A joint purchasing body for public airports and postal sorting centres wants a powered hip exoskeleton with lumbar support. Its handlers lift bags and parcels and work bent over for whole shifts, and back injuries keep many of them away. The device is worn like a rucksack. It pushes on the thighs and draws the upper body upright.

One unit serves several people in a day, so each wearer sets it to his own size by hand. He must be able to walk and bend with the power off, and to stop the drives from one control within reach, whatever the software does. The battery is changed by hand. Offers are judged after a wearing trial. The centres' own fitters do repairs with hand tools. Work is indoors or under cover, in dust and lint, at 0 to 40 °C. ISO 13482 applies.

The maker is a small robotics firm with its own assembly, test bench, printers and machine tools. It can call on the trade's usual suppliers of castings, textiles, sheet metal, composites, forgings, plastics, gears, profiles, rubber, electronics, heat treatment and coatings.

| Need | Target |
|---|---|
| Number a year | 500 |
| Push on each thigh, for a second or two | 150 N |
| Pull on the upper back, for a second or two | 200 N |
| Push on each thigh, all shift | 50 N |
| Hip speed | 250°/s |
| Thigh swing forward / back / outward | at least 115° / 20° / 25° |
| Hips to fit, over clothing | 400 to 450 mm |
| Width over everything, narrowest / widest setting | at most 550 / 620 mm |
| Range of back length / thigh length | at least 50 / 35 mm |
| Battery, running time | 36 V nominal, 3 h |
| Mass with battery | at most 5.6 kg |

# The design

**1. From pushes to hip torque**

I put the thigh cuff's centre 266 mm below the hip axis at the shortest setting. A push of 150 N then needs 150 × 0.266 = 40 N m at each hip. The two hips react through the back: 80 N m over the 404 mm up to the back plate gives 198 N. The frame presses on the pelvis with the sum, 2 × 150 + 200 = 500 N.

The cuff lies 110 mm inboard of its bar, so the same push twists the bar with 150 × 0.110 = 16.5 N m.

**2. A hip only 31 mm thick**

A motor on the hip axis is the obvious layout. Its case stands 34 mm off the frame, between frame and wearer. With 400 mm hips, the inner shell and the 44 mm from frame to strut, the width becomes 400 + 2 × (34 + 2 + 44) = 560 mm, which is over the limit.

So the motor moves 97.5 mm behind the axis, where the waist narrows, and a flat gear train reaches forward. The housing's nose is 233 − 202.4 = 30.6 mm thick. The widest points are now the thigh struts, at 497 mm.

**3. A ratio that the leg can turn**

A small motor behind 100:1 would also give the torque. But torque goes with the square of the rotor's diameter and inertia with its cube, so 0.23 of the torque still leaves 0.11 of the inertia, and at 100:1 the leg feels it 19 times as strongly as at 23:1. A wearer without power would drag it at every step. I take a flat outer-rotor motor of 87 mm, with 0.9 N m all day and 2.3 N m at the peak.

The longest settings ask the most: 150 × 0.306 = 46 N m for the thigh, and 200 × 0.464 / 2 = 46 N m for the back. At 20:1 the hip would get 41 N m, which leaves 134 N on the thigh and 177 N on the back. So I gear it 23:1, though the leg then feels the rotor's inertia a third more strongly.

- A planetary stage inside the stator gives 1 + 87/21 = 5.14. Pinion, idler and sector (16, 34 and 72 teeth) give 4.5. Together that is 23:1.
- At an assumed efficiency of 0.89, the hip gets 18.5 N m all day and 47 N m at the peak.
- At the shortest settings this peak pushes each thigh with 47 / 0.266 = 177 N, pulls the back with 94 / 0.404 = 233 N and presses on the pelvis with 2 × 177 + 233 = 587 N. The parts are reckoned for these.
- At 300°/s the motor turns at 1,160 rpm. At 0.18 N m/A its back-EMF is about 22 V, well under 36 V.
- The sector's teeth carry 47 / 0.045 = 1,044 N. The idler's bearing takes twice that, 2.1 kN, against 5.3 kN static.
- The cuff's offset loads the two hip bearings as a couple: 177 N × 99 mm over 9.5 mm between centres is 1.8 kN each, before the tooth load. With the leg 10° inward the cuff comes up to 244 mm below the axis, so the push is 193 N; its arm is 132 mm and the couple gives 2.7 kN. Half the tooth load and half the push make that 3.3 kN at worst. They are rated at 3.4 kN, which is close, so they must be reckoned again with the measured efficiency before release.

There is no brake. A steel pin in a groove of the frame ends the swing 2° beyond the working range, and rubber pads soften its landing.

**4. The leg's sideways hinge**

The leg also swings outward, so a free hinge sits 70 mm below the hip. It must pass the hip torque across its pin. With the bushes 28 mm apart, bending and twist together load each with about 1.4 kN, or 22 MPa on 8 × 8 mm. The pin is hardened, and O-rings keep grit from the bushes' inner ends.

**5. A waist that slides and stays closed**

Fixed frames in several sizes would not let wearers share a unit. Each waist half therefore slides 40 mm on one rail, which carries that hip's 47 N m as twist. With 30 mm the belt's pad could leave the largest wearer only 440 mm. The centre cover is 115 mm wide, and the rear covers' posts stand outside it. At the widest setting the rear covers are 118 mm apart, so a narrow slit stays open on each side, and so do the lock pins' slots, which are 12 mm high. The test in dust must show what lint does there.

The locks need holes and a slot in the rail's wall. A 20 × 30 × 1.5 tube slit along its length would see about 700 MPa by the open-section formula. I extrude a channel behind the slot, which keeps the tube closed: 47,000 / (2 × 478 × 1.5) = 33 MPa. The thigh bar uses the same idea.

A sprung pin locks width, back and thigh length alike. Its collar sits in holes 10 mm apart, and pressing it lets its neck run along the slot.

**6. Two rods up the back**

One central post would carry all the bending and stand in the way of the electronics. Two rods rise from a centre block, 40 mm apart at the foot and 113 mm at the top, where they pass either side of the main board. Each is a 20 × 15 × 1.5 fluted tube. Above the block it carries 117 N × 337 mm = 39 N m, or 89 MPa, and hardly more at the longest setting.

**7. Power, and a stop without software**

- Ten 18650 cells in series hold 10 × 3.6 V × 3 Ah = 108 Wh. The pack slides down under a bridge and is held by a hand catch.
- Supply and bus cables run inside the rods, with loops at the slides. No cable crosses a turning joint.
- A latching stop button on the belt controller opens the enable line. This takes the gate supply off both drivers, whatever their processors do.

**8. What touches the wearer**

Foam 10 mm thick carries a cloth face, and the cloth takes the pull. Aluminium plates clamp the cloth, or at the cuffs the strap, to the frame. An aluminium plate behind the belt spreads the 587 N over the pelvis. The back also has two cord guides and a cross bar at its tail.

**Making 500 a year**

- *Side frame, drive case, lug, centre block:* milled from 7075 plate. Castings would be weaker, and their bearing seats would need machining anyway. Seats that must align are bored in one set-up where the tool can reach.
- *Rail, sleeves, thigh bars, rods:* extruded, since each has one section along its length. The rods are bent soft, then aged.
- *Gears:* the small ones are hobbed from 16MnCr5 and case-hardened. The open sector is cut from quenched and tempered 42CrMo4, because later heat would spring it.
- *Shells and covers:* injection moulded in PA6, mostly 2 mm thick with draft. Back plate, sliders and cuff plates have glass fibre.
- *Pads and straps:* foam is die-cut and formed hot; cloth and most webbing are laser-cut.
- *Bought:* motors, bearings, cells, connectors, buckles, O-rings, glide tape and screws.

**Assembly and service**

1. Build stator, planets and lug into the side frame. Fit idler and gear bridge while the motor's side is open, then rotor and drive case.
2. Add waist sleeve, driver board and shells.
3. Clamp rail and rods in the centre block, slide on both halves and fit their locks.
4. Fit the rear covers, then the back plate and its shell, then the battery.
5. Pin on the thigh struts. Fit lumbar plate, belt, yoke and straps.

At the narrowest setting, with the belt bent aside, each rear cover comes off with three screws and opens the way to its driver board.

**Check against the brief**

- *Thigh push, 150 N:* met by the sums, if the assumed efficiency holds. It is 177 N at the shortest setting and 47 / 0.306 = 154 N at the longest.
- *Upper back, 200 N:* likewise. It is 233 N at the shortest setting and 94 / 0.464 = 203 N at the longest. This and the thigh push rest on the assumed efficiency, which must be measured: the back needs 200 × 0.464 / (2 × 2.3 × 23.1) = 0.87, the thighs slightly less. If it falls short, the gear ratio must rise.
- *Thigh push all shift, 50 N:* to be tested. The motor's rating gives 60 N at the longest setting, but its case is closed and the heat must get out.
- *Speed:* the voltage allows 300°/s; to be tested under load.
- *Swing:* met, 130° / 25° / 30° against 115° / 20° / 25°. The drives give no help behind the upright.
- *Hips:* met by the frame. The drives leave 401 to 481 mm between screw heads. The belt's pad can take up to 21 mm of that, which leaves 460 mm for the largest. The belt must also reach round the largest wearer. It is drawn 259 mm wide inside, and each strap can let out less than 113 mm, which is too short; the straps must be lengthened, and the reach is then to be tested.
- *Width:* met, 497 and 577 mm against 550 and 620 mm.
- *Back and thigh length:* met, 60 and 40 mm against 50 and 35 mm.
- *36 V:* met, 10 × 3.6 V. *3 h:* to be tested; 108 Wh allows a mean of 36 W.
- *Mass:* missed. I estimate 6.4 kg, of which the two waist halves are about 3 kg. Their milled parts must be thinned as far as the loads allow; would the buyer accept what is then still over?
- *500 a year:* the processes suit it; not costed.
- *Stop, settings and battery by hand:* one button, sprung pins and a catch are drawn for these; wearers must try them.
- *Repair with hand tools:* met for the driver boards, by screws alone. The drives have pressed and glued parts, so it must be settled whether fitters change a whole waist half.
- *Drag without power, dust, 0 to 40 °C, ISO 13482:* to be tested.

Weak spots, of which I accept only the last:

- The fork swings back under the shell, where the wearer's leg can pinch a finger. Hinge and fork must sit lower, on a shorter thigh bar, so that a finger keeps 25 mm (ISO 13854) even at the end of the swing; a wearer must then try whether the leg still moves outward freely.
- The lug's slot is 7.8 mm wide. It keeps a whole finger out, but a fingertip can reach the sector's teeth. Rubber lips must close it round the lug's arm, and keep out a test finger.
- Both hips together relieve about 19 kg held half a metre in front (94 / (9.81 × 0.5)), and only for a second or two.

The model below doesn't have the lower hinge, the lips, the longer belt straps and the thinner parts yet. They hold up its release, and so do the new sum for the hip bearings and the buyer's answer on the mass.

design.py (build123d, millimetres) builds the pieces and their assembly, and ends with product, the parts list, where each made piece names the folder of its shop programs. Its other words: bodies: what moves as one, the first standing still; joins: how the copies of a body hold; joints: a tree, each at 0 in the pose drawn; stops: copies that meet at the end of a range; couples: gears, screws, belts and cables; springs: their two ends; cables: drawn only; order: each copy with the way it comes from, and how far; show: about six seconds of the product at work; stands: false if it is held, hung or bolted down; mounted: what a wall, door or bench holds; slings: cloth or cord fast to two bodies; yearly: how many are made in a year; spec: the ratings, loads, sizes and flows of such a product; drives: what moves each axis; tools: tool points with their payload; tolerances: datums, sizes and fits that matter, by piece. Part 1 of 5:

FILE: design.py
"""Powered hip exoskeleton for lifting. The wearer faces -x, his left is -y, and the cuffs stand on z = 0."""

from functools import cache
from math import acos, asin, atan2, cos, degrees, dist, hypot, pi, radians, sin, tan

from build123d import *


# ---- Axes
HIP_Z = 316  # height of the hip axis
HINGE_DROP = 70
BAR_Y = 226  # middle to thigh bar
CUFF_Z = 50  # height of the cuff's centre
FLEXION, EXTENSION, OVERRUN = 130, 25, 2  # forward, back, and on to the metal stops
ABDUCTION, ADDUCTION = 30, 10
WIDTH_TRAVEL, BACK_TRAVEL, THIGH_TRAVEL = 40, 60, 40
WALL, DRAFT, SHUT_OFF = 2, 1, 3  # of the mouldings; a window's edge leans more where the mould shuts on itself
COVE, ROOT = WALL / 2, WALL / 4  # inside radii between two walls, and at the root of a rib or boss
LEAD = 0.4  # lead-in chamfer
PRESS, SLIP, KNURLED = 0.03, 0.03, 0.06  # on the diameter; the knurled seats are those that carry torque and run warm
TIGHT = 0.02  # press-fit reamers for dowels and the N7 seats of bearings are this much under size
PILOT, SMALL_PILOT, INSERT = 2.3, 1.7, 4  # holes for thread-forming screws of 2.9 and 2.2, and for heat-set inserts M3
DOWEL_PLAY, DOWEL_POSITION = 0.03, 0.02  # a dowel is pressed into one piece, and the other is reamed this much over size; the zone that each hole's axis lies in
BOSS_D = 6.4
CLEAR = {2: 2.4, 3: 3.4, 4: 4.5, 5: 5.5}  # clearance holes of metric screws
PITCH = {2: 0.4, 3: 0.5, 4: 0.7, 5: 0.8}
SUNK_HEAD = 2.24  # countersink of ISO 10642, in screw diameters

# ---- Waist shells: x and y as worn (right half), z from the hip axis
NOSE_X, NOSE_Z, NOSE_R = 3, 3.5, 55.5
SIDE_Y, INNER_Y, INNER_T, RIM_DEPTH = 233, 202.4, 1.6, 11
SPLIT_Y, INNER_END_Y, HIP_SHELL_END = 19, 39.5, 245  # rear split, inner shell's end, hip shell's length behind the nose
WAIST_PLAN = [(NOSE_X, SIDE_Y, 0), (77, 103, -130), (170.5, 154.5, -25), (154, 71, -60), (214, SPLIT_Y, 0)]  # circles that the outer face runs round
INNER_PLAN = [(NOSE_X, INNER_Y, 0), (5, INNER_Y - 30, -30), (52.9, 70, -85), (137.9, INNER_END_Y, 0)]
HIP_SECTION = [(0, 0), (0, 44.5, 8), (-8, NOSE_R - 0.3, 3.5), (-RIM_DEPTH, NOSE_R)]  # outward, up from the nose's centre
INNER_SECTION = [(0, 0), (0, NOSE_R - 1.1, 3.5), (100, NOSE_R + 1)]
COVER_T, COVER_GAP, COVER_START = 2, 0.2, 134  # the rear cover lies on the hip shell from this far behind the nose
COVER_TOP, COVER_BOTTOM, ROOF_RISE = 60, -57.5, 0.25
COVER_EDGE = [(167, 0), (167, 60), (189, 135)]  # its front edge, in plan
COVER_OUTLINE = [(0, 85), (141, 85), (146, 60), (162, 36.5, 5), (230, 34.5), (230, -16), (211, -7.5), (211, -9.5), (230, -18), (230, -37), (172, -54, 2), (172, -65), (0, -65)]  # from behind
COVER_GROOVES = [[(208, -6), (184, -6), (172, -17), (70, -17)], [(224, -29), (190, -29), (178, -38), (70, -38)]]
COVER_TICKS, TICK_Z, TICK_H = (36, 81, 122), 50, 8
COVER_DOTS = [(60, 13), (60, -13)]
COVER_SCREW = (168, 12)  # behind the nose, height
COVER_POSTS, COVER_STANDOFF, KEY_HOLE = [(62, 22), (62, -22)], 35, 8  # it is screwed from the wearer's side, through holes for the key
LUG_SLOT = [(56, -100, -30), (-23, -30, 100)]  # how far back, from and to what height
SLOT_Y = 214.2  # the lug's slot is 7.8 wide
FORK_RELIEF = [(16, -56), (26, -50), (41, -45, 6), (50, -45, 6), (81, -56)]  # clears the fork by 2 on the metal stop, and runs out gently behind it
VENT_X, VENTS, VENT_PITCH, VENT_W, VENT_H, VENT_SLANT = 71.5, 9, 3.2, 1.7, (46.5, 53), 3.5
RIM_MARKS, RIM_MARK = (84, 92, 100), (2.4, 0.6)  # over the upper vent: x; wide, deep
HIP_LIGHT = (108, 40)  # behind the nose, height
LIGHT = (17, 3.5, 5)  # LED bar
CAP_D, CAP_T, CAP_TAIL, CAP_BUTTON = 44, 2.7, (50, 9), (24, 1.9)
CAP_BOSS = (4.6, 1.3)  # diameter, height
CAP_GATE, GATE_WELL = (17, 0), (6, 0.7)  # the cap is gated on its back, and the scar lies in a well of its seat: diameter, depth
CAP_SCREWS = [(x, y) for x in (-11.7, 11.7) for y in (-11.7, 11.7)] + [(46, 0)]
CAP_SEAT_Y, HUB_RISE, HUB_SLOPE = SIDE_Y + 0.2, 2.5, 3.5
SHELL_BOSSES = [(x, s * y) for x, y in ((54, 34), (134, 35)) for s in (1, -1)]
NOSE_SCREWS = [(-37, 18), (-37, -18), (-3, 41), (-3, -41)]
INNER_POST = (52, 21)
LOOP_AT, LOOP_Z, LOOP_SCREWS = (113, 156), 59, 15  # the strap loop stands on two spacers, just clear of the deck
PLATE_T, PLATE_BEND, SPACER = 2, 2, (3.2, 6, 3)  # sheet of the strap anchors and clamping plates, its inner bend radius; bore, diameter, height
ANCHOR_ARM, ANCHOR_LEG = (105, 121, 136), (36, 49, 5.5)  # arm under the deck: x from, to, its end; leg on the drive case: z from, to, and how far past its screws
CLINCH = (4.2, 6.3, 1.5, 0.9)  # self-clinching nut M3: shank, body, their heights
CATCH = (18, 36, 5, 2.5)  # wide, high, deep, proud of the cover
CATCH_LIP = (7, -1)  # behind the rear cover: wide, from the catch's middle
COLLAR = (1.2, 6)  # behind a button's window: thick, and how far under the surface it guides
CENTRE_X, CENTRE_WING, CENTRE_RIB = 207, 57.5, (10, 13, 3)  # centre cover: rear face, half width, its ribs
CENTRE_POSTS = [(32, 34), (-32, 34)]

# ---- Hip drive: z outward from the side frame's outer face, origin on the hip axis
FRAME_Y, FRAME_T = 210, 6
FRAME_EDGE = [(143.5, 20, 20), (139, 39, 5), (124, 47.5, 5), (70, 47.5, 20), (-5, 45, 5), (-41, 20, 5)]  # upper half
FRAME_POCKET = (18, 44, 6, 41)  # long, high, corner, x
SPUR_MODULE, PINION_TEETH, IDLER_TEETH, SECTOR_TEETH = 1.25, 16, 34, 72
PLANET_MODULE, SUN_TEETH, PLANET_TEETH = 0.6, 21, 33
RING_TEETH = SUN_TEETH + 2 * PLANET_TEETH
MOTOR_TORQUE, EFFICIENCY, HIP_SPEED = (0.9, 2.3), 0.89, 300  # N m all day and at the peak; three meshes and their bearings; degrees a second
CUFF_LOAD = 5
BACKLASH = 0.06  # of each wheel, in modules
IDLER_X = SPUR_MODULE * (SECTOR_TEETH + IDLER_TEETH) / 2
MOTOR_X = IDLER_X + SPUR_MODULE * (IDLER_TEETH + PINION_TEETH) / 2
PLANET_R = PLANET_MODULE * (SUN_TEETH + PLANET_TEETH) / 2
RATIO = (1 + RING_TEETH / SUN_TEETH) * SECTOR_TEETH / PINION_TEETH
GEAR_Z, GEAR_W, PLANET_Z = 1, 8, -20.8
PINION_W, PINION_HEX = 8.1, 10
SECTOR_BORE, SECTOR_SPAN, SECTOR_ANGLE, SECTOR_BOLT_R, SECTOR_DOWEL = 65, 40, 60, 36.5, (4, 12)  # span in teeth
SECTOR_SCREWS, SECTOR_DOWELS, SECTOR_HOLES = (-75, -45, -15, 15, 45, 75), (-30, 30), (-87, -60, 0, 60, 87)
HIP_BEARING, HIP_BEARING_Z, HIP_TUBE_D, HIP_LAND_D = (40, 52, 7), (-3, 6.5), 57, 49
ROTOR_BEARING, CARRIER_BEARING, PINION_BEARING = (10, 19, 5), (25, 37, 7), (8, 19, 6)
STOP_R, STOP_PIN, STOP_GROOVE = 35, 6, (6.4, 4)
STOP_PAD, STOP_SQUEEZE = (8, 3.2), 1  # a buffer in a pocket beyond each end, squeezed by an eighth when the pin lands on the metal
STOP_ANGLE = (FLEXION - EXTENSION) / 2 - 90  # of the pin, from the lug's middle
STOP_SWEEP = (FLEXION + EXTENSION) / 2 + OVERRUN - degrees((STOP_GROOVE[0] - STOP_PIN) / 2 / STOP_R)
CASE_D, CASE_BORE, CASE_BOLT_R, CASE_BOLTS = 92, 88.5, 48.5, (60, 120, 240, 300)
CASE_FLOOR, CASE_END, CASE_HUB, CASE_WINDOW = -27, -28.5, ([(15.5, 0, 11), (0, 17, 3)], -39.8), 15  # hub: two corners of its lozenge, and the encoder's seat
CASE_THREAD, ENCODER_THREAD, RETAINER_THREAD, BLOCK_THREAD, POST_THREAD, PORT_THREAD, PLUG_THREAD, ANCHOR_THREAD, CARRIER_THREAD = 8, 4.6, 7, 10, 7, 12, 6, 7, 7  # depths
HIP_SHAFT, HIP_NIP = HIP_BEARING[0] - TIGHT, 0.2  # g6: the inner rings slide on, and stand this far past the shaft's end for the retainer to clamp them
HIP_SEAT, CARRIER_SEAT, ROTOR_SEAT, PINION_SEAT = HIP_BEARING[1] - TIGHT / 2, CARRIER_BEARING[1] - TIGHT, ROTOR_BEARING[1] - TIGHT / 2, PINION_BEARING[1] - TIGHT / 2
TAIL_Z, TAIL_HALF, SPIGOT_L = (-34, -24), 27.5, 4
LEAD_ANGLES, LEAD_NOTCH = (25, -25), (9, 5)
HOLDER_SPIGOT, HOLDER_BOLT_R, HOLDER_BOLTS = 42, 25.5, (45, 135, 225, 315)
FRAME_WINDOWS, FRAME_WINDOW = (-93, -31, 31, 93), (37, 12, 34)  # radius, width, degrees
STATOR, STATOR_Z, WINDING, MOTOR_SLOTS, MOTOR_POLES = (60, 81, 8), -20, 3, 36, 42
ROTOR, ROTOR_Z = (84, 87, 16), -25
ROTOR_WEB, ROTOR_RIM = (-26, -24), (81, 3.5)  # faces of the hub's web; bore of its rim, and the length of the magnet ring's seat on it
RING_D, CARRIER_D, CARRIER_Z, HUB_SEAT = 57, 42, -12.5, 10.5
STATOR_SEAT, PLANET_ROOM = STATOR[0] - 0.1, (54.4, -12)  # the ring gear swells the seat by 0.05; diameter and z of the relief that the planets run in
BRIDGE_Z, BRIDGE_LID, BRIDGE_TOP, BRIDGE_DOWEL = 9.6, 1.5, 16.3, (3, 10)  # the bridge is also the case of pinion and idler: under its lid, the lid, top of its rib
BRIDGE_LEGS, BRIDGE_DOWELS = [[(x, s * y) for s in (1, -1)] for x, y in ((88, 24), (95, 26.5))]
BRIDGE_EDGE = [(116.5, 11, 8), (100, 30.5, 6), (85, 30.5, 6), (78, 25.5, 6), (42, 25.5)]  # upper half
BRIDGE_ROOM = [(115, 10, 6.5), (106, 20.5, 4), (82, 20.5, 4), (77, 24, 4), (30, 24)]  # open only towards the sector
BRIDGE_RIB, BRIDGE_BOSSES, BRIDGE_LIP = 8, (24, 22), 17  # wide; round idler pin and pinion bearing; bore of the bearing's shoulder
ARM_Z, ARM_T, ARM_END = 16.7, 2, 54  # the bridge's arm holds the hip encoder over the lug
ARM_EDGE = [(9, BRIDGE_RIB / 2, 3.2), (9, 15.5, 5), (-3, 15.5, 2.9), (-3, 9.5, 2.9), (5.5, 9.5, 3.2)]  # upper half of its head
LUG_TOP, LUG_D, LUG_HOLLOW, LUG_ARM = 16, 82, (27, 8.5), (42, 4.8, 11.3, 50)  # arm: wide, inner and outer face, half angle of its root
LUG_RIM, LUG_WELL = (63.5, 13.5), (35, 12.2)  # diameter and z of the step to its flange, and of the well for the encoder
FORK_WEB = [(21, -70.5), (7.5, -63.5)]  # its upper edge, which stays under the shells at full extension
RETAINER, RETAINER_BOLT_R = (43, 2.6), 16.5
FORK_GAP, FORK_R, FORK_WINDOW, FORK_STOP = 22.2, 6.5, 55, 8.5  # the stop web lies FORK_STOP from the pin
HINGE_PIN, HINGE_BUSH = (8, 40), (8.05, 10, 8, 13, 1)  # bush: bore as fitted (E10), outside, length, flange, its thickness
HINGE_SEAL, HINGE_GLAND = (8, 1.5), (11.6, 1.1)  # an O-ring in each cheek of the knuckle, squeezed by a fifth: bore, cord; diameter, depth
MAGNET, WAVE_WASHER = (6, 2.5), (15.3, 18.6, 1)
MAGNET_HOLDER = (8.5, 4.5)  # aluminium: it keeps the motor's magnet 2 from the steel shaft and 1.5 from its chip
ENCODER, ENCODER_HOLES, ENCODER_PLUG = (16, 30, 1.2), [(0, 12.5), (0, -12.5)], (-2.5, 0, 0)
HOLDER_PROFILE = [(34, 0), (HOLDER_SPIGOT - SLIP, 0, LEAD), (HOLDER_SPIGOT - SLIP, -FRAME_T), (CASE_BORE - SLIP, -FRAME_T), (CASE_BORE - SLIP, -8, LEAD), (63, -8), (63, STATOR_Z + STATOR[2]),
                  (STATOR_SEAT, STATOR_Z + STATOR[2]), (STATOR_SEAT, -21, LEAD), (RING_D, -21, LEAD), (RING_D, PLANET_Z + GEAR_W), (PLANET_ROOM[0], PLANET_Z + GEAR_W), PLANET_ROOM, (CARRIER_D + 2, PLANET_ROOM[1]), (CARRIER_D + 2, -8),
                  (CARRIER_SEAT, -8, LEAD), (CARRIER_SEAT, -1), (34, -1)]  # diameter, z, chamfer
CARRIER_PROFILE = [(0, BRIDGE_Z + PINION_BEARING[2]), (PINION_BEARING[0], BRIDGE_Z + PINION_BEARING[2], LEAD), (PINION_BEARING[0], BRIDGE_Z), (11.4, BRIDGE_Z), (11.4, GEAR_Z), (16.5, GEAR_Z), (16.5, -1), (CARRIER_BEARING[0], -1, LEAD),
                   (CARRIER_BEARING[0], -8), (28, -8), (28, -8.5), (CARRIER_D, -8.5), (CARRIER_D, CARRIER_Z), (ROTOR_SEAT, CARRIER_Z, LEAD), (ROTOR_SEAT, CARRIER_Z + ROTOR_BEARING[2]),
                   (16, CARRIER_Z + ROTOR_BEARING[2]), (16, -4), (0, -4)]
SUN_Z, SHAFT_END = (-21.5, CARRIER_Z - 0.5), CASE_FLOOR - ROTOR_BEARING[2]
SUN_JOURNAL = ROTOR_BEARING[0] - SLIP  # the front bearing lies in a blind seat of the carrier, so this end slides in and is bonded
SUN_PROFILE = [(0, CARRIER_Z + ROTOR_BEARING[2]), (SUN_JOURNAL, CARRIER_Z + ROTOR_BEARING[2], LEAD), (SUN_JOURNAL, CARRIER_Z), (11, CARRIER_Z), (11, SUN_Z[1]), (PLANET_MODULE * (SUN_TEETH + 2), SUN_Z[1]), (PLANET_MODULE * (SUN_TEETH + 2), SUN_Z[0]),
               (HUB_SEAT + KNURLED, SUN_Z[0]), (HUB_SEAT + KNURLED, CASE_FLOOR), (ROTOR_BEARING[0], CASE_FLOOR), (ROTOR_BEARING[0], SHAFT_END, LEAD), (MAGNET[0] + 0.1, SHAFT_END), (MAGNET[0] + 0.1, SHAFT_END + MAGNET[1]), (0, SHAFT_END + MAGNET[1])]
ROTOR_HUB_PROFILE = [(HUB_SEAT, SUN_Z[0], LEAD), (18, SUN_Z[0]), (18, ROTOR_WEB[1]), (ROTOR_RIM[0], ROTOR_WEB[1]), (ROTOR_RIM[0], ROTOR_Z + ROTOR_RIM[1]), (ROTOR[0] - SLIP, ROTOR_Z + ROTOR_RIM[1], LEAD),
                     (ROTOR[0] - SLIP, ROTOR_Z), (ROTOR[1], ROTOR_Z), (ROTOR[1], ROTOR_WEB[0]), (12.5, ROTOR_WEB[0]), (12.5, CASE_FLOOR), (HUB_SEAT, CASE_FLOOR)]
MAGNET_HOLDER_PROFILE = [(0, MAGNET[1]), (MAGNET[0] + 0.1, MAGNET[1]), (MAGNET[0] + 0.1, 0), (MAGNET_HOLDER[0], 0), (MAGNET_HOLDER[0], MAGNET_HOLDER[1]), (MAGNET[0] + 0.07, MAGNET_HOLDER[1]),
                         (MAGNET[0] + 0.07, MAGNET_HOLDER[1] + MAGNET[1] - 0.2, 0.3), (0, MAGNET_HOLDER[1] + MAGNET[1] - 0.2)]
ROTOR_HOLES, IDLER_HOLES = (6, 26, 20), (6, 13.5, 7)  # how many, on what radius, diameter
IDLER_RECESS = (19, 36, 5)  # from and to what diameter, deep
CARRIER_BEARING_Z = -8
CARRIER_RING = (20, 2, -23.1)  # bore, thickness, z
CARRIER_POST, PLANET_SHIM = (17, 6.4), (4.1, 8, 0.2)  # three posts seat the ring: on what radius, diameter
PLANET_NEEDLES, IDLER_NEEDLES = (4, 8, 8), (10, 14, 10)
IDLER_SHIM = (10.1, 16, 1)

# ---- Width slide and spine
RAIL_X, RAIL, RAIL_HALF = 156, (20, 30, 1.5, 2), 150  # deep, high, wall, corner
GLIDE_TAPE = (0.5, 14, 17)  # wrapped round each arm of the rail: thick, left open at the lock slot, from what y
SLEEVE_PLAY, SLEEVE_WALL, SLEEVE_END, SLEEVE_PORT, SLEEVE_FLANGE = GLIDE_TAPE[0] + 0.1, 1.6, 17, (21, 9), (27, 3)
SLEEVE_RELIEFS = [(16, 32), (44, 94), (131, 170)]  # from its outer end; the tube itself stays closed, for the hip's torque
SLEEVE_TOP = FRAME_Y + TAIL_Z[0]
SLEEVE_BACK = RAIL[0] / 2 + SLEEVE_PLAY + SLEEVE_FLANGE[1]
DRIVER, DRIVER_Y, DRIVER_HOLES, DRIVER_LIFT = (72, 62, 1.6), 107, [(x, y) for x in (-31, 31) for y in (-22, 22)], SPACER[2]
THERMAL_PAD = (30, 36)
# plugs on a board: x, y, and the way that the mouth faces (None: away from the board)
DRIVER_PLUGS = {"supply": (-28.3, 0, 180), "bus": (-32.2, 12.6, 180), "motor": (28.3, 0, 0), "motor encoder": (31.5, -13.2, None), "thermistor": (31.5, 13.2, None), "hip encoder": (22.5, -23, None), "light": (23, 23, None)}
BLOCK_EDGE = [(15, -28, 3), (15, 27.5, 4.2), (37.5, 27.5, 3), (37.5, 38, 3), (31, 42.5, 4.2), (31, 52.5, 4.2), (37.5, 57, 3), (37.5, 67, 3)]  # right half
BLOCK_OUTLINE = BLOCK_EDGE + [(-y, z, r) for y, z, r in BLOCK_EDGE[::-1]]
BLOCK_RIB, RAIL_SEAT = (4, 34), (0.1, 1.5)  # thickens the web behind the rail: high, up to what z; play and corner radius of the rail's seat
BLOCK_DOWEL, BLOCK_TIES = (6, 14), (-22, 22)  # a dowel and two screws above and below the rail close block and clamp to a ring, for the 94 N m of both hips
BLOCK_BACK, CLAMP_T, CLAMP_BOSS, TUBE_PLAY, BLOCK_POCKET = 14, 6, 4.5, 0.3, (20, 24, 4.2, 0, 43)
BLOCK_SCREWS = [(y, z) for y in (-32, 32) for z in (34, 61)] + [(0, 61)] + [(y, z) for y in (-9.5, 9.5) for z in BLOCK_TIES]
BELT_SCREWS = [(y, z) for y in (-14, 14) for z in (36, 59)]
ROD, ROD_Y, ROD_FOOT, ROD_TOP = (20, 15, 1.5, 3), 20, HIP_Z + 28.5, 770
ROD_FLUTE = (10, 0.5)  # along both sides of the extruded rod: wide, deep
ROD_SPREAD, ROD_JOG = (383, 36.5, 60, 33), (545, 8, 80, 8)  # from what height, how far, bend radius, degrees
ROD_HOLE, ROD_PEG = (9, 19), (3, 19)  # cable outlet and locating pin: diameter, height above the foot
CABLE_BUSH, ROD_INSERT = (7.6, 10.8, 4.5, 2.5), (9, 1.5, 6)  # bore, flange, its height, length; bore, flange's height, length
LOCK_COLLAR, LOCK_NECK, LOCK_SHOULDER, LOCK_FLANGE, LOCK_STEM = (6.8, 3.4), 4, 8.4, (11, 1), 5
LOCK_WAIST, LOCK_CHAMFER = 2.1, 0.3  # the neck is shorter than its guide, so that the pin is guided through all its stroke
LOCK_SEAT, LOCK_STROKE, LOCK_PITCH = 3.3, 3.5, 10  # the spring's seat lies LOCK_SEAT above the tube
LOCK_HOLE, LOCK_SLOT = 7, 4.4
LOCK_CELL = (7.4, 5.5)  # a channel behind the lock's slot keeps rail and thigh bar closed against twist: wide, deep
SPRING = {"wire": 0.6, "outer": 10, "active_coils": 2, "free_length": 12.5, "fitted_length": 7}
WIDTH_LOCK_Y, BACK_LOCK_Z, THIGH_LOCK = 24, 690, 46
LOCK_STEMS = {"thigh": 0, "back": 20.4, "width": 39.4}
SLIDER_SPAN, SLIDER_PLAY, SLIDER_BOSS_H = (-20, 55), 0.15, 14
SLIDER_WALL, SLIDER_BOSSES = 3.5, (-12, 18, 31)  # on the thigh bar; two pairs of screws hold the length that is still engaged when it is drawn out
GUIDE_WALL, GUIDE_BOSSES = 2.5, (-12, 42)  # on a spine rod; the upper screws stand beside the yoke's, and take its pull straight into the guide

# ---- Back plate: X up from BACK_Z, Y to the wearer's left, Z rearward from BACK_X
BACK_X, BACK_Z = 150, 720
# rows: X, half width, rim, shoulder, half width of the flat, top
BACK_ROWS = [(-164, 44, 37, 46, 30, 47), (-125, 50, 26, 35, 36, 36), (-107, 61, 20, 32, 42, 36), (-75, 78, 16, 26, 52, 36), (-68, 81, 3, 25, 53, 36), (-20, 101, 0, 18, 55, 36), (18, 101, 0, 18, 55, 36),
             (41, 84, 0, 26, 53, 36), (52, 76, 0, 28.5, 52, 32.2), (83, 94, -5, 21.2, 60, 21.7), (94, 94, -8, 17.5, 60, 18), (123, 57, -19, 7.6, 42, 8.1)]
BACK_FLOOR = -12.2  # inside of the dark plate
BACK_FRONT = [(-164, 31.5), (-125, 20.5), (-107, 14.5), (-79, 10), (-71, BACK_FLOOR - WALL), (70, BACK_FLOOR - WALL), (94, -19), (123, -28)]
KEEL = (-100, -62, 43, 3.5)  # room for the battery's foot: from, to, half width, front
TOP_NOTCH = [(-34, 118), (34, 118), (58, 130), (-58, 130)]  # Y, X
TAIL_NOTCH = [(-30, -175), (30, -175), (22, -134), (-22, -134)]
PANEL_EDGE = [(-121, 11), (-125, 16), (-125, 32), (-116, 40), (-108, 40), (-105, 37.5), (-97, 37.5), (-94, 40), (-88, 40), (-78, 52), (34, 52), (41, 45)]
PANEL = PANEL_EDGE + [(x, -y) for x, y in PANEL_EDGE[::-1]]
PANEL_Z = 36.8
SIDE_PAD = [(-7, 92), (-12, 68), (-6, 61), (22, 61), (28, 68), (18, 92)]
SIDE_DIMPLE = [(1, 76), (-2, 60), (16, 60), (12, 76)]
SIDE_LIGHT, FOOT_LIGHT = (5, 96), -127
FOOT_SOCKET, SIDE_SOCKET, SOCKET = -111, (-29, 10), (8, 10, 9)  # X; X, Z; thread, flange, length
TOP_VENT = (107, 114, 7, 5.5, 3)  # from, to, slits, pitch, width
BACK_SCREWS = [(x, s * y, z) for x, y, z in ((2, 80, 14), (68, 68, 14), (-112, 40, 24)) for s in (1, -1)]
MAIN, MAIN_X, MAIN_Z, MAIN_HOLES = (76, 72, 1.6), -10, -5, [(x, y) for x in (-33, 33) for y in (-31.5, 31.5)]
MAIN_PLUGS = {"battery": (-30.3, 0, 180), "pack data": (-34.2, -13, 180), "charge": (-25, -25, None), "foot light": (-33, 20, None), "expansion": (-21, 26, None), "left light": (12, 26, None), "right light": (12, -26, None),
              "left supply": (30.3, 20, 0), "right supply": (30.3, -20, 0), "left bus": (34.2, 7, 0), "right bus": (34.2, -7, 0), "controller": (-5, -15, None)}
YOKE_SCREWS = [(-1, y) for y in (-30, -10, 10, 30)] + [(-21, y) for y in (-20, 20)]
YOKE_PLATE, YOKE_PLATE_X = (28, 74, 6), -11  # high, wide, corner; it clamps the yoke's cloth to the back plate
GUIDE_X = -45  # rod guides
LEAN, LEAN_AT = 18.8, (83, 21.7)  # the top of the plate leans forward
CORD_GUIDE = [(-27, 52), (27, 52), (0, 82)]  # along the lean, Y
CORD_GUIDE_R, CORD_GUIDE_T, CORD_SPACER = 6.5, 4, 12
CORD_LUG, CORD_HOLES = (8, 2), [(0, 61), (0, 71)]  # heights of its lug and rib
TAIL_BAR, TAIL_BAR_X = (9, 50, 5, 56), -155  # diameter, length, journals, length over them
BATTERY_X, BATTERY_HALF, BATTERY_FLOOR, BATTERY_SEAM, BATTERY_WALL = (-85, 105), 39, 11.5, 31, 2
BATTERY_ROWS = [(BATTERY_X[0], BATTERY_HALF, BATTERY_SEAM, 37, 35, 39), (-64, BATTERY_HALF, BATTERY_SEAM, 38.5, 30, 51.5), (88, BATTERY_HALF, BATTERY_SEAM, 38.5, 30, 51.5), (BATTERY_X[1], BATTERY_HALF, BATTERY_SEAM, 37.5, 35, 39.5)]
TONGUE = (164, 1, 1.2)  # locates the battery's lid for welding: long, thick, high
BATTERY_KEY, BATTERY_LIGHT = (63, 24), 84
CELL, CELL_MIDDLE, CELL_PITCH = (18.4, 65), 9, 18.5  # ten 18650 cells
CONTACT = (10, 24, 8)  # blade connector
BMS, BMS_X, TAG_T = (20, 52, 5), 89, 0.2  # protection board and nickel tags
CELL_X, CELL_END = [CELL_MIDDLE + side * (CELL[1] + TAG_T / 2) for side in (-1, 1)]
CELL_TAP, TAP_WAYS = (13.2, 3, 10.2), (150, 180, 90, 0, 30)  # the tag between two cells of a pair: long, wide, reach; the way that it points in each row
BATTERY_RIB = (33, 2, 1.2)  # keys the pack, so that it passes the bridge only the right way round: y, wide, high
CATCH_WELL = (7.5, 1.5)  # the catch hooks into a closed well over the connector: deep, wall
BATTERY_CATCH, BARB = (-103, -89, 32), 1.5  # from, to, wide; how deep it catches
CATCH_ARM, CATCH_LEG, CATCH_SEAT, CATCH_PROUD = 32.7, (9, 16), 28, 1  # its two legs lie in line with the barb: their top, y from and to; z of the seat in their cups; the ribs over the panel
CATCH_FOOT = 23.5  # it lands on the connector before the legs are overbent
CATCH_RIBS, CATCH_NOTCH = (9, 3, 1.6), (2.5, 12)  # how many, pitch, wide; in its lower edge: deep, wide
CELL_PAD = (100, 28, 2.5)  # foam, squeezed by a third
BRIDGE_SECTION = [(53.5, 30), (52, 47, 4), (27, 70, 4), (-27, 70, 4), (-52, 47, 4), (-53.5, 30)]
BRIDGE_OUTLINE = [(-35, -28, 4), (-18, -56, 4), (31, -56, 4), (31, -34, 3), (25, -28, 3), (25, 28, 3), (31, 34, 3), (31, 56, 4), (-18, 56, 4), (-35, 28, 4)]
BRIDGE_SCREWS, BRIDGE_DIMPLES = [(x, y) for x in (-8, 20) for y in (-45, 45)], [(x, s * y) for x, y in ((15, 18), (-26, 15)) for s in (1, -1)]

# ---- Thigh: X up from the cuff's centre, Z outward from the bar's inner face
BAR, BAR_FOOT = (20, 20, 1.5, 1.5), -24
BAR_SIDE, BAR_RECESS, BAR_WEB = 1.9, 0.7, 1.3  # side walls, depth of the recesses in them, wall of the lock's channel
KNUCKLE_DROP, KNUCKLE_R, PLUG_L = 13, 7, 30
PLUG_PLAY = 0.1
BAR_TOP = HIP_Z - HINGE_DROP - KNUCKLE_DROP - CUFF_Z
BAR_SCREWS = (6, 22)  # below its top
BAR_SLOTS, BAR_SLOT, BAR_LONG_SLOT = (138, 113, 88, 63), (20, 5), (68, 143, 7)
STRUT_ROWS = [(-32, 20, 1, 14, 12, 21), (-14, 25, 1, 24, 17, 32.5), (25, 25, 1, 24, 17, 32.5), (38, 24.5, 13, 24, 17, 32.5), (63, 22.5, 14, 24.5, 16.5, 32.5), (92, 17.5, 14, 22, 13, 26.5), (137, 15, 14, 21, 11.5, 24.5)]
STRUT_BUTTON, BUTTON_LIP = (22, 15), 6
CUFF_PLATE, CUFF_PLATE_T, CUFF_PLATE_BEND = (76, 114, 26), 8, (14, 110)  # high, wide, corner; half of its flat, radius
COMB, COMB_RIB, CUFF_SLOT = 19, 1.6, (40, 44, 4)  # honeycomb pitch; slot: from the middle, long, wide
STRAP_SCREWS, CUFF_CLAMP = [(x, y) for x in (-11, 11) for y in (-4.5, 4.5)], (36, 18, 4)  # a plate clamps the strap: high, wide, corner

# ---- Pads and straps: circles (x, y, radius; + turns left) that their middle runs round
WEB_T, NARROW, WIDE, BUCKLE_BAR = 1, 20, 38, 3
BUCKLES = {NARROW: (50, 26, 7.5), WIDE: (62, 46, 10)}  # long, wide, thick
BUCKLE_BARS = {NARROW: (0, 8), WIDE: (0,)}  # from each end; the chest buckle adjusts like a ladder lock
LAYER, GLIDE_PITCH, EASE = WEB_T + 0.1, 11.5, 1.2  # between two layers of webbing; between a tri-glide's bars; straight between two bends
SPARE = {"cuff": 40, "belt": 50, "chest": 55, "side": 120}  # free webbing beyond the adjuster
PAD_T, FACE_T = 10, 0.5  # foam, and the cloth that is laminated on its outside: 1680 den nylon, which carries the pull, 3 N a mm at most
CUFF_PAD, CUFF_Y = (100, 26), 116  # high, corner
CUFF_CORNER, CUFF_SIDE, CUFF_GAP = (10, 26.6, 64), (34.7, 115), 42  # outside of the pad
BELT_Z, BELT_FRONT = 331, -191
BELT_PLAN = [(16, 22, 118), (-2, 30, 110)]
BELT_BOW = (56, 52)  # y and radius of its bend in front
LUMBAR, LUMBAR_Z = (1.5, 75, 8, 15), 32.5  # thick, high, corner, degrees of each bend; its middle over the hip axis
BELT_PLATE = (42, 36, 6)  # wide, high, corner; it clamps the belt's cloth to the lumbar plate
BELT_END = 28  # degrees round the second circle
BELT_TOP = [(0, 117), (40, 117, 200), (200, 67, 200), (245, 52, 40), (262, 38, 20), (265, 10)]  # from the middle along the pad, height over the webbing
BELT_BOTTOM = [(0, -48), (150, -48, 300), (263, -34, 22), (265, -8)]
YOKE_Y, YOKE_W = 125, 60
PAD_OUT = PAD_T / 2 + FACE_T  # from the middle of the foam to the outside
YOKE_X = BACK_X + BACK_FLOOR - WALL - PAD_OUT
YOKE_PATH = [(YOKE_X, 686, 0), (YOKE_X - 124, 724, 124), (-12, 781, 82), (-55, 636, 70), (-115, 580, 0)]
YOKE_EDGE = [(0, 55), (6, 108, 36), (100, 113, 200), (260, 144, 300), (330, YOKE_Y + YOKE_W / 2, 300)]  # along the yoke, from the middle
YOKE_NECK = [(158, 2), (163, 55, 45), (260, 86, 200), (330, YOKE_Y - YOKE_W / 2, 300)]
KEEPER = (NARROW, YOKE_W - 4)
KEEPERS = [(254, 115), (330, 124), (430, 125), (532, 125)]  # along the yoke, from the middle
CHEST_AT, CHEST_BOW = 508, 18
LADDER = (26, 28, 5)
CUFF_GLIDE, BELT_GLIDE, REMOTE_AT = 408, 200, 92  # along their straps
SIDE_STRAP = [(129, 511, 108), (228, 680, 298)]  # from the ladder lock towards the loop, height, radius

# ---- Hand controller, clipped to the belt
REMOTE, REMOTE_SEAM, REMOTE_CORNER = (102, 71, 26), 12, 12
REMOTE_SCREWS = [(x, y) for x in (-41, 41) for y in (-25, 25)]
REMOTE_KEYS, KEY_D = [(3, 0), (23, 12), (23, -12)], 14
STOP_AT, STOP_BUTTON = (-28, 0), (16, 18, 3.5, 18)  # thread, head, its height, depth behind the panel
REMOTE_CORD, CORD_GRIP = (-14, 2.8), (5, 7.5, 2.4, 1)  # y and diameter of its cable; the grommet's neck, flanges, and their lengths
REMOTE_PLUG, STOP_PLUG = (-14, -22, None), (-12, 6, None)
KEYPAD, KEYPAD_FEET = (46, 46, 6, 13), [(x, y) for x in (-6, 32) for y in (-19, 19)]
REMOTE_BOARD, REMOTE_BOARD_Z = (92, 60, 1.6), 13


# ---- Sketches and features

def polar(r, angles, x=0):
    return [(x + r * cos(radians(a)), r * sin(radians(a))) for a in angles]


def around(count):
    return [360 * k / count for k in range(count)]


def rectangle(length, width, corner=0, x=0, y=0):
    return [(x + a * length / 2, y + b * width / 2, corner) for a, b in ((-1, -1), (1, -1), (1, 1), (-1, 1))]


def swapped(points):
    return [(p[1], p[0], *p[2:]) for p in points]


def flipped(points):
    return [(p[0], -p[1], *p[2:]) for p in points[::-1]]


def area_of(points):
    return sum(a[0] * b[1] - a[1] * b[0] for a, b in zip(points, points[1:] + points[:1])) / 2


def rounded(points, closed=True):
    """Lines and arcs through the corners (x, y) or (x, y, radius)."""
    spots, runs = [Vector(p[0], p[1]) for p in points], []
    for k, p in enumerate(points):
        here = spots[k]
        if len(p) < 3 or not p[2]:
            runs.append([here])
            continue
        u, v = (spots[k - 1] - here).normalized(), (spots[(k + 1) % len(spots)] - here).normalized()
        half = acos(u.dot(v)) / 2
        runs.append([here + u * (p[2] / tan(half)), here + (u + v).normalized() * (p[2] / sin(half) - p[2]), here + v * (p[2] / tan(half))])
    edges = []
    for k, run in enumerate(runs):
        if len(run) == 3:
            edges.append(Edge.make_three_point_arc(*run))
        following = runs[(k + 1) % len(runs)][0]
        if (closed or k + 1 < len(runs)) and (following - run[-1]).length > 1e-6:
            edges.append(Edge.make_line(run[-1], following))
    return Wire(edges)


def sketch(points, z=0, plane=Plane.XY):
    return plane.offset(z) * Face(rounded(points if area_of(points) > 0 else points[::-1]))


def inset(points, by, open_edge=False):
    """The outline moved inward; with open_edge, its closing edge stays."""
    hand, out = (1 if area_of(points) > 0 else -1), []
    for k, p in enumerate(points):
        a, b = points[k - 1], points[(k + 1) % len(points)]
        (ux, uy), (vx, vy) = [((q[0] - o[0]) / dist(o[:2], q[:2]), (q[1] - o[1]) / dist(o[:2], q[:2])) for o, q in ((a, p), (p, b))]
        du, dv = (0 if open_edge and k == 0 else by * hand), (0 if open_edge and k == len(points) - 1 else by * hand)
        turn = ux * vy - uy * vx
        x, y = ((du * vx - dv * ux) / turn, (du * vy - dv * uy) / turn) if abs(turn) > 1e-6 else (-uy * du, ux * du)
        radius = max(p[2] - (by if turn * hand > 0 else -by), 0.5) if len(p) > 2 and p[2] else 0
        out.append((p[0] + x, p[1] + y, radius))
    return out


def prism(points, z0, z1, draft=0, plane=Plane.XY):
    """The outline at z0, drawn to z1, narrowing by the draft."""
    if not draft:
        return Solid.extrude(sketch(points, z0, plane), plane.z_dir * (z1 - z0))
    top = inset(points, abs(z1 - z0) * tan(radians(draft)))
    return Solid.make_loft([sketch(points, z0, plane).outer_wire(), sketch(top, z1, plane).outer_wire()], True)


def pad(points, z0, z1, draft=0, plane=Plane.XY):
    add(prism(points, z0, z1, draft, plane))


def pocket(points, z0, z1, draft=0, plane=Plane.XY):
    add(prism(points, z0, z1, draft, plane), mode=Mode.SUBTRACT)


def peg(spot, d0, z0, z1, d1=None, plane=Plane.XY):
    """A cylinder or cone from d0 at z0 to d1 at z1."""
    base = Plane(plane.from_local_coords((spot[0], spot[1], z0)), plane.x_dir, plane.z_dir * (1 if z1 > z0 else -1))
    return Solid.make_cylinder(d0 / 2, abs(z1 - z0), base) if d1 is None else Solid.make_cone(d0 / 2, d1 / 2, abs(z1 - z0), base)


def drafted(d, height, draft=DRAFT):
    return d - 2 * abs(height) * tan(radians(draft))


def posts(spots, d, z0, z1, draft=0, plane=Plane.XY, mode=Mode.ADD):
    add([peg(p, d, z0, z1, drafted(d, z1 - z0, draft) if draft else None, plane) for p in spots], mode=mode)


def holes(spots, d, z0, z1, draft=0, plane=Plane.XY):
    posts(spots, d, z0, z1, draft, plane, Mode.SUBTRACT)


def sinks(spots, d, z, way, depth=None, plane=Plane.XY):
    """90 degree countersinks, d wide in the face at z, going into it the way given."""
    depth = depth or d / 2 - 0.5
    add([peg(p, d, z, z + way * depth, d - 2 * depth, plane) for p in spots], mode=Mode.SUBTRACT)


def seats(spots, d, z0, z1, plane=Plane.XY):
    """Bored or reamed holes, with a lead-in at z0."""
    holes(spots, d, z0, z1, plane=plane)
    sinks(spots, d + 2 * LEAD, z0, 1 if z1 > z0 else -1, 2 * LEAD, plane)


def sunk_holes(spots, m, z0, z1, plane=Plane.XY):
    holes(spots, CLEAR[m], z0, z1, plane=plane)
    sinks(spots, SUNK_HEAD * m, z0, 1 if z1 > z0 else -1, (SUNK_HEAD - 1) * m / 2, plane)


def blind_threads(spots, m, z0, z1, plane=Plane.XY):
    """Tapped from z0 to z1, and drilled three pitches further."""
    holes(spots, m, z0, z1, plane=plane)
    holes(spots, m - PITCH[m], z0, z1 + 3 * PITCH[m] * (1 if z1 > z0 else -1), plane=plane)


def creases(solid, where):
    """The sharp edges that are chosen by their middle and by the normals of their two faces, the lower first."""
    beside, chosen = {}, []
    for face in solid.faces():
        for edge in face.edges():
            beside.setdefault(edge, []).append(face)
    for edge, faces in beside.items():
        normals = sorted((face.normal_at(edge @ 0.5) for face in faces), key=lambda n: n.Z)
        if normals[0].get_angle(normals[-1]) > 30 and where(edge @ 0.5, *normals):
            chosen.append(edge)
    return chosen


def coved(solid, radius, where):
    edges = creases(solid, where)
    return solid.solid().fillet(radius, edges) if edges else solid


def upright(at, low, high):
    return max(-low.Z, high.Z) < 0.5


def underside(at, low, high):
    return low.Z < -0.5


def nooks(part, where=lambda at: True):
    """The sharp inside corners that are chosen by their middle."""
    return creases(part, lambda at, low, high: where(at) and low.get_angle(high) > 45 and part.is_inside(at + (low - high) * 0.05))


def roots(part, z):
    """The edges at which ribs and bosses stand on a floor at z, or hang from a roof."""
    return nooks(part, lambda at: abs(at.Z - z) < 1e-3)


def chamfered(profile):
    """Radius and z of a turned outline, given as diameter, z and chamfer."""
    spots, out = [Vector(p[0] / 2, p[1]) for p in profile], []
    for k, p in enumerate(profile):
        near = (spots[k - 1], spots[(k + 1) % len(spots)]) if len(p) > 2 else ()
        out += [spots[k] + (q - spots[k]).normalized() * p[2] for q in near] or [spots[k]]
    return [(v.X, v.Y) for v in out]


def turn(profile, mode=Mode.ADD):
    revolve(sketch(chamfered(profile), plane=Plane.XZ), Axis.Z, mode=mode)


def ring(bore, d, z0, z1, inner=0, outer=0):
    """The profile of a ring or disc, with chamfers on its bore and rim."""
    return [(a, z, c) if c else (a, z) for a, z, c in ((bore, z1, inner), (d, z1, outer), (d, z0, outer), (bore, z0, inner))]


def gear(module, teeth, addendum=1, dedendum=1.25, backlash=BACKLASH):
    """A 20 degree involute wheel, with a tooth on +x."""
    pitch = module * teeth / 2
    base, tip, root = pitch * cos(radians(20)), pitch + addendum * module, pitch - dedendum * module
    involute = lambda r: tan(acos(base / r)) - acos(base / r)
    half = lambda r: degrees((pi / 2 - backlash) / teeth + involute(pitch) - involute(max(r, base)))
    spot = lambda r, a: Vector(*polar(r, [a])[0])
    foot, edges = max(root, base), []
    for a in around(teeth):
        for side in (-1, 1):
            edges.append(Edge.make_three_point_arc(*[spot(r, a + side * half(r)) for r in (foot, (foot + tip) / 2, tip)]))
            if foot > root:
                edges.append(Edge.make_line(spot(root, a + side * half(root)), spot(foot, a + side * half(root))))
        edges.append(Edge.make_three_point_arc(*[spot(tip, a + k * half(tip)) for k in (-1, 0, 1)]))
        edges.append(Edge.make_three_point_arc(spot(root, a + half(root)), spot(root, a + 180 / teeth), spot(root, a + 360 / teeth - half(root))))
    face = Face(Wire(edges))
    return face if face.normal_at().Z > 0 else -face


# ---- Courses: straights and bends in a plane, for shells, pads and straps

def course(*circles):
    """Legs (x, y, heading, length, radius) of a line that runs round the circles (x, y, radius; + turns left, 0 is an end)."""
    legs = []
    for (x0, y0, r0), (x1, y1, r1) in zip(circles, circles[1:]):
        span = hypot(x1 - x0, y1 - y0)
        heading = atan2(y1 - y0, x1 - x0) - asin((r1 - r0) / span)
        if legs:
            x, y, before = leg_end(legs[-1])
            legs.append((x, y, before, abs(r0) * ((heading - before) * (1 if r0 > 0 else -1) % (2 * pi)), r0))
        legs.append((x0 + r0 * sin(heading), y0 - r0 * cos(heading), heading, (span**2 - (r1 - r0) ** 2) ** 0.5, 0))
    return legs


def leg_end(leg, length=None):
    x, y, heading, full, r = leg
    length = full if length is None else length
    if not r:
        return x + length * cos(heading), y + length * sin(heading), heading
    after = heading + length / r
    return x + r * (sin(after) - sin(heading)), y - r * (cos(after) - cos(heading)), after


def length_of(legs):
    return sum(leg[3] for leg in legs)


def stretch(legs, start, end):
    """The part of a course between two distances along it."""
    out = []
    for leg in legs:
        a, b = max(start, 0), min(end, leg[3])
        if b - a > 1e-6:
            out.append((*leg_end(leg, a), b - a, leg[4]))
        start, end = start - leg[3], end - leg[3]
    return out


def station(legs, s, left=0, z=0):
    """The plane that touches a course at a distance along it: x ahead, z to the left."""
    for leg in legs:
        if s <= leg[3] or leg is legs[-1]:
            x, y, heading = leg_end(leg, s)
            return Plane((x - left * sin(heading), y + left * cos(heading), z), (cos(heading), sin(heading), 0), (-sin(heading), cos(heading), 0))
        s -= leg[3]


def alongside(legs, left):
    """The course moved to its left."""
    return [(x - left * sin(heading), y + left * cos(heading), heading, length * (1 - left / r) if r else length, r - left if r else 0) for x, y, heading, length, r in legs]


def backwards(legs):
    return [(*leg_end(leg)[:2], leg_end(leg)[2] + pi, leg[3], -leg[4]) for leg in legs[::-1]]


def spliced(*courses):
    """Courses that follow each other, as one."""
    out = []
    for leg in (leg for legs in courses for leg in legs):
        if out and not leg[4] and not out[-1][4]:
            out[-1] = (*out[-1][:3], out[-1][3] + leg[3], 0)
        else:
            out.append(leg)
    return out


def circle_at(legs, s, r=0, ahead=0):
    """The circle that touches a course at a distance along it, or so far ahead on its tangent."""
    return (*tuple(station(legs, s).from_local_coords((ahead, 0, r)))[:2], r)


def swept(section, legs):
    """A section (to the left, z) drawn along a course."""
    solids = []
    for x, y, heading, length, r in legs:
        across = Plane((x, y, 0), (-sin(heading), cos(heading), 0), (cos(heading), sin(heading), 0))
        face = sketch(section, plane=across)
        solids.append(Solid.revolve(face, degrees(length / abs(r)), Axis(across.origin + across.x_dir * r, (0, 0, r))) if r else Solid.extrude(face, across.z_dir * length))
    return solids


def offcut(legs, edge, thickness, beyond=None):
    """What is cut from a curved pad between an edge (distance along it, z) and z = beyond, or the edge's mirror image."""
    far, faces, ends = (lambda p: -p.Y if beyond is None else beyond), [], []
    for run in rounded(edge, closed=False).order_edges():
        count = 3 + int(run.length / 12)
        spots = [run.position_at(k / count) for k in range(count + 1)]
        rails = [[station(legs, p.X, side * (thickness / 2 + 1), far(p) if outer else p.Y).origin for p in spots] for side, outer in ((1, 0), (-1, 0), (-1, 1), (1, 1))]
        curves = [Edge.make_spline(rail, parameters=list(range(count + 1))) for rail in rails]
        faces += [Face.make_surface_from_curves(a, b) for a, b in zip(curves, curves[1:] + curves[:1])]
        ends += [[rail[k] for rail in rails] for k in (0, -1)]
    return Solid(Shell(faces + [Face(Wire.make_polygon(corners)) for corners in (ends[0], ends[-1])])).fix()


def walled(half, wall):
    """The half section of a shell, from its middle to its rim, with its wall."""
    return half + wall_line(half, wall)[::-1]


def wall_line(half, wall):
    """The half section moved inward by the wall."""
    line = inset(half + flipped(half[1:]), wall)[: len(half)]
    slope = (half[-1][1] - half[-2][1]) / (half[-1][0] - half[-2][0])
    return line[:-1] + [(half[-1][0], line[-1][1] + slope * (half[-1][0] - line[-1][0]))]


def nosed(half, legs):
    """A half section turned round the nose, and drawn with its mirror image along a course."""
    x, y = legs[0][:2]
    nose = Solid.revolve(sketch(half, plane=Plane((x, y, 0), (0, 1, 0), (1, 0, 0))), 180, Axis((x, y, 0), (0, -1, 0)))
    return [Pos(0, 0, NOSE_Z) * s for s in [nose] + swept(half[1:-1] + flipped(half[1:-1]), legs)]


# ---- Faceted shells, lofted through rows

def between(points, x):
    (x0, y0), (x1, y1) = next(((a, b) for a, b in zip(points, points[1:]) if x <= b[0]), points[-2:])
    return y0 + (y1 - y0) * (x - x0) / (x1 - x0)


def eased(rows, reach):
    """Rows with each kink blended over the reach."""
    out = [rows[0]]
    for a, b, c in zip(rows, rows[1:], rows[2:]):
        step = min(reach, 0.3 * (b[0] - a[0]), 0.3 * (c[0] - b[0]))
        p, q = [[u + (v - u) * step / abs(o[0] - b[0]) for u, v in zip(b, o)] for o in (a, c)]
        out += [p, [(u + 2 * v + w) / 4 for u, v, w in zip(p, b, q)], q]
    return out + [rows[-1]]

@cache
def skin(rows, wall=0, corner=4, blend=3, way=1, crest=0):
    """The body through rows (X, half width, rim, shoulder, half width of the flat, top), less a wall; it reaches past its rim. crest: the radius at the edge of its flat."""
    ridge = inset([(r[0], r[5]) for r in rows] + [(rows[-1][0], -99), (rows[0][0], -99)], wall)
    sides = [(r[0], r[1]) for r in rows]
    moved = []
    for (_, w, rim, shoulder, flat, top), (x, high, _) in zip(rows, ridge):
        bevel, flare = atan2(top - shoulder, w - flat), (between(sides, x + 2) - between(sides, x - 2)) / 4
        base = min(r[2] for r in rows) - 3
        moved.append((x, between(sides, x) - wall * hypot(1, flare), rim, shoulder + high - top + wall * (tan(bevel) + 1 - 1 / cos(bevel)), flat - wall * tan(bevel / 2), high))
    wires, slope = [], tan(radians(2 * DRAFT))
    for x, w, rim, shoulder, flat, top in eased(moved, blend):
        half = [(w + slope * (rim - base), base), (w - slope * (shoulder - rim), shoulder, max(corner - wall, 0.8)), (flat, top, crest)]
        lean = slope * ((x == moved[0][0]) - (x == moved[-1][0]))
        across = Plane((x - lean * rim, 0, 0), (0, way, 0), (1, 0, -lean * way))
        wires.append(across * rounded(half + [(-p[0], *p[1:]) for p in half[::-1]]))
    return Solid.make_loft(wires, True)


def under_rim(rows, lift=0, way=1):
    """All that lies beyond a shell's rim."""
    line = [(rows[0][0] - 80, rows[0][2])] + [(r[0], r[2]) for r in rows] + [(rows[-1][0] + 80, rows[-1][2])]
    return prism([(x, way * (z + lift)) for x, z in line + [(line[-1][0], -150), (line[0][0], -150)]], -200, 200, plane=Plane.XZ)


# ---- Waist shells

SIDEWAYS = Plane((0, 0, 0), (1, 0, 0), (0, 1, 0))  # sketches seen from the right: x back, y down, z outward
WAIST, INNER = course(*WAIST_PLAN), course(*INNER_PLAN)
HIP_COURSE = stretch(WAIST, 0, HIP_SHELL_END)
COVER_OUT = COVER_GAP + COVER_T
REAR_X = WAIST_PLAN[-1][0] + COVER_OUT
ROOF_START = length_of(WAIST[:4])


@cache
def within_rim(gap=0):
    """All that lies inside the hip shell's rim and in front of the rear cover."""
    depth = RIM_DEPTH + gap
    circles = [(-120, SIDE_Y - depth, 0)] + [(x, y, r + depth) for x, y, r in WAIST_PLAN[1:3]]
    corner = station(WAIST, HIP_SHELL_END, -depth).origin
    legs = course(*circles, (corner.X, corner.Y, 0))
    edges = [Edge.make_three_point_arc(*[leg_end(leg, f * leg[3])[:2] for f in (0, 0.5, 1)]) if leg[4] else Edge.make_line(leg[:2], leg_end(leg)[:2]) for leg in legs]
    rest = [(corner.X, corner.Y), (COVER_EDGE[1][0] - gap, COVER_EDGE[1][1]), (COVER_EDGE[0][0] - gap, -60), (-120, -60), legs[0][:2]]
    return Solid.extrude(Pos(0, 0, -130) * Face(Wire(edges + [Edge.make_line(a, b) for a, b in zip(rest, rest[1:])])), (0, 0, 260))


def cap_outline(grow=0):
    """The hub cap's disc and tail."""
    with BuildSketch() as outline:
        Circle(CAP_D / 2 + grow)
        with Locations(((CAP_TAIL[0] + grow) / 2, 0)):
            RectangleRounded(CAP_TAIL[0] + grow, CAP_TAIL[1] + 2 * grow, 1.5 + grow / 2)
        fillet(outline.vertices().filter_by(lambda v: abs(hypot(v.X, v.Y) - CAP_D / 2 - grow) < 1e-3 and v.X > 0 and abs(v.Y) > 1), 9 - grow)
    return outline.face()


HIP_LIGHT_AT = station(WAIST, HIP_LIGHT[0], z=HIP_LIGHT[1])
COVER_SCREW_AT = station(WAIST, COVER_SCREW[0], z=COVER_SCREW[1])


@cache
def hip_shell_moulding():
    inside = SIDE_Y - WALL
    with BuildPart() as shell:
        add(nosed(walled(HIP_SECTION, WALL), HIP_COURSE))
        loft([SIDEWAYS.offset(SIDE_Y - 0.5) * cap_outline(1.8 + HUB_SLOPE), SIDEWAYS.offset(SIDE_Y + HUB_RISE) * cap_outline(1.8)], ruled=True)
        extrude(SIDEWAYS.offset(CAP_SEAT_Y) * cap_outline(0.2), 5, dir=(0, 1, 0), mode=Mode.SUBTRACT)
        with BuildPart():
            posts(SHELL_BOSSES, BOSS_D, FRAME_Y, SIDE_Y, -DRAFT / 2, SIDEWAYS)
            add(swept(rectangle(30, 90, 0, 15 - WALL / 2), stretch(WAIST, 0, 170)), mode=Mode.SUBTRACT)
        for x, y in SHELL_BOSSES:
            wall_y = min(inside, WAIST_PLAN[1][1] + ((-WAIST_PLAN[1][2] - WALL) ** 2 - max(x - WAIST_PLAN[1][0], 0) ** 2) ** 0.5)
            holes([(x, y)], PILOT, FRAME_Y, wall_y + 0.6, DRAFT / 2, SIDEWAYS)
        pad(rectangle(22, 22), -1, -4.5, 60, COVER_SCREW_AT)  # thickened for the rear cover's screw
        posts(CAP_SCREWS, CAP_BOSS[0], inside - CAP_BOSS[1], inside + 0.5, -DRAFT, SIDEWAYS)
        holes(CAP_SCREWS, SMALL_PILOT, inside - CAP_BOSS[1], CAP_SEAT_Y + 1, plane=SIDEWAYS)
        holes([CAP_GATE], GATE_WELL[0], CAP_SEAT_Y, CAP_SEAT_Y - GATE_WELL[1], 30, SIDEWAYS)
        for x in RIM_MARKS:
            pocket(rectangle(RIM_MARK[0], 2 * RIM_MARK[1], 0, x, -NOSE_Z - NOSE_R), SIDE_Y - 2 * RIM_DEPTH, SIDE_Y, plane=SIDEWAYS)
        for side in (1, -1):
            low, high = [side * h - NOSE_Z for h in VENT_H]
            slits = [[(x, low), (x + VENT_W, low), (x + VENT_W + VENT_SLANT * -side, high), (x + VENT_SLANT * -side, high)] for x in (VENT_X + VENT_SLANT * (side > 0) + k * VENT_PITCH for k in range(VENTS))]
            add([prism(slit, SIDE_Y + 1, SIDE_Y - 16, DRAFT, SIDEWAYS) for slit in slits], mode=Mode.SUBTRACT)
        lean = 4 * tan(-atan2(HIP_LIGHT_AT.x_dir.Y, HIP_LIGHT_AT.x_dir.X))
        window = [(-LIGHT[0] / 2 - 0.1, 1), (-LIGHT[0] / 2 - 0.1, -4), (LIGHT[0] / 2 + 0.1 + lean, -4), (LIGHT[0] / 2 + 0.1, 0), (LIGHT[0] / 2 + 0.1, 1)]
        pocket(window, -LIGHT[1] / 2 - 0.05, LIGHT[1] / 2 + 0.05, plane=Plane(HIP_LIGHT_AT.origin, HIP_LIGHT_AT.x_dir, (0, 0, 1)))
        with BuildPart():  # a lip over the relief keeps the slot narrow there too
            pad(inset(flipped(FORK_RELIEF), -INNER_T), SIDE_Y - RIM_DEPTH, SIDE_Y, -DRAFT, SIDEWAYS)
            add(prism([(SIDE_Y + out, NOSE_Z - up, *corner) for out, up, *corner in wall_line(HIP_SECTION, WALL / 2) + [(-RIM_DEPTH, 0)]], NOSE_X, VENT_X, plane=Plane.YZ), mode=Mode.INTERSECT)
        pocket(flipped(FORK_RELIEF), FRAME_Y, SIDE_Y + 1, plane=SIDEWAYS)
    return shell.part


def drilled(moulding, sets):
    """A moulding with the holes that lie across its pull: spots, diameter, from, to, plane."""
    with BuildPart() as piece:
        add(moulding)
        add([peg(p, d, z0, z1, plane=plane) for spots, d, z0, z1, plane in sets for p in spots], mode=Mode.SUBTRACT)
    return piece.part


HIP_SHELL_DRILLED = [([(0, 0)], INSERT, 0.1, -6, COVER_SCREW_AT)]


@cache
def make_hip_shell_right():
    return drilled(hip_shell_moulding(), HIP_SHELL_DRILLED)


def mirrored(part):
    with BuildPart() as other:
        add(part)
        mirror(about=Plane.XZ, mode=Mode.REPLACE)
    return other.part


def make_hip_shell_left():
    return mirrored(make_hip_shell_right())


def roof_z(x, y):
    """Height of the rear cover's roof."""
    line = station(WAIST, ROOF_START + 1)
    return COVER_TOP + ROOF_RISE * min(REAR_X - x, COVER_OUT - line.to_local_coords(Vector(x, y)).Z)


def loop_plane():
    """The strap loop's seat, over the inner shell's upper deck."""
    return Plane((*LOOP_AT, LOOP_Z), LOOP_WAY, (0, 0, 1))


def lug_slot(grow=0):
    """Its ends lean 3 degrees from the pull of the mould."""
    return [prism(inset([(-130, SLOT_Y), (x, SLOT_Y), (x + 21, SIDE_Y), (-130, SIDE_Y)], -grow), z0, z1) for x, z0, z1 in LUG_SLOT]


@cache
def inner_shell_moulding():
    with BuildPart() as shell:
        add(nosed(walled(INNER_SECTION, INNER_T), INNER))
        edge = [(COVER_EDGE[0][0], INNER_END_Y), *COVER_EDGE[1:]]
        fence = [(x + 1, y) for x, y in edge] + [(x - INNER_T - COVER_GAP, y - 3 * (y > 100)) for x, y in edge[::-1]]  # closes the rear cover's roof and floor
        with BuildPart() as fences:
            pad(fence, NOSE_Z + NOSE_R - 1, 80)
            split(bisect_by=Plane((*edge[1], roof_z(*edge[1])), z_dir=(0, roof_z(*edge[1]) - roof_z(*edge[2]), edge[2][1] - edge[1][1])), keep=Keep.BOTTOM)
            split(bisect_by=Plane.XY.offset(roof_z(*edge[0])), keep=Keep.BOTTOM)
            pad(fence, COVER_BOTTOM, NOSE_Z - NOSE_R + 1)
        add(within_rim(COVER_GAP), mode=Mode.INTERSECT)
        add(lug_slot(), mode=Mode.SUBTRACT)
    return shell.part


LOOP_HOLES = [(0, LOOP_SCREWS), (0, -LOOP_SCREWS)]


def inner_shell_drilled():
    front = INNER_PLAN[-1][0]
    through = (front - 0.1, front + INNER_T + 0.1, Plane.YZ)
    return [(NOSE_SCREWS, CLEAR[3], INNER_Y - 0.1, INNER_Y + INNER_T + 0.1, SIDEWAYS), ([INNER_POST], CLEAR[3], *through), (COVER_POSTS, KEY_HOLE, *through), (LOOP_HOLES, SPACER[1] + 1, 0, -SPACER[2], loop_plane())]


@cache
def make_inner_shell_right():
    return drilled(inner_shell_moulding(), inner_shell_drilled())


ANCHOR_Y, ANCHOR_Z = FRAME_Y + CASE_END, LOOP_Z - SPACER[2]
ANCHOR_SCREWS = polar(CASE_BOLT_R, CASE_BOLTS[:2], MOTOR_X)


def anchor_nuts():
    return [tuple(loop_plane().from_local_coords(spot))[:2] for spot in LOOP_HOLES]
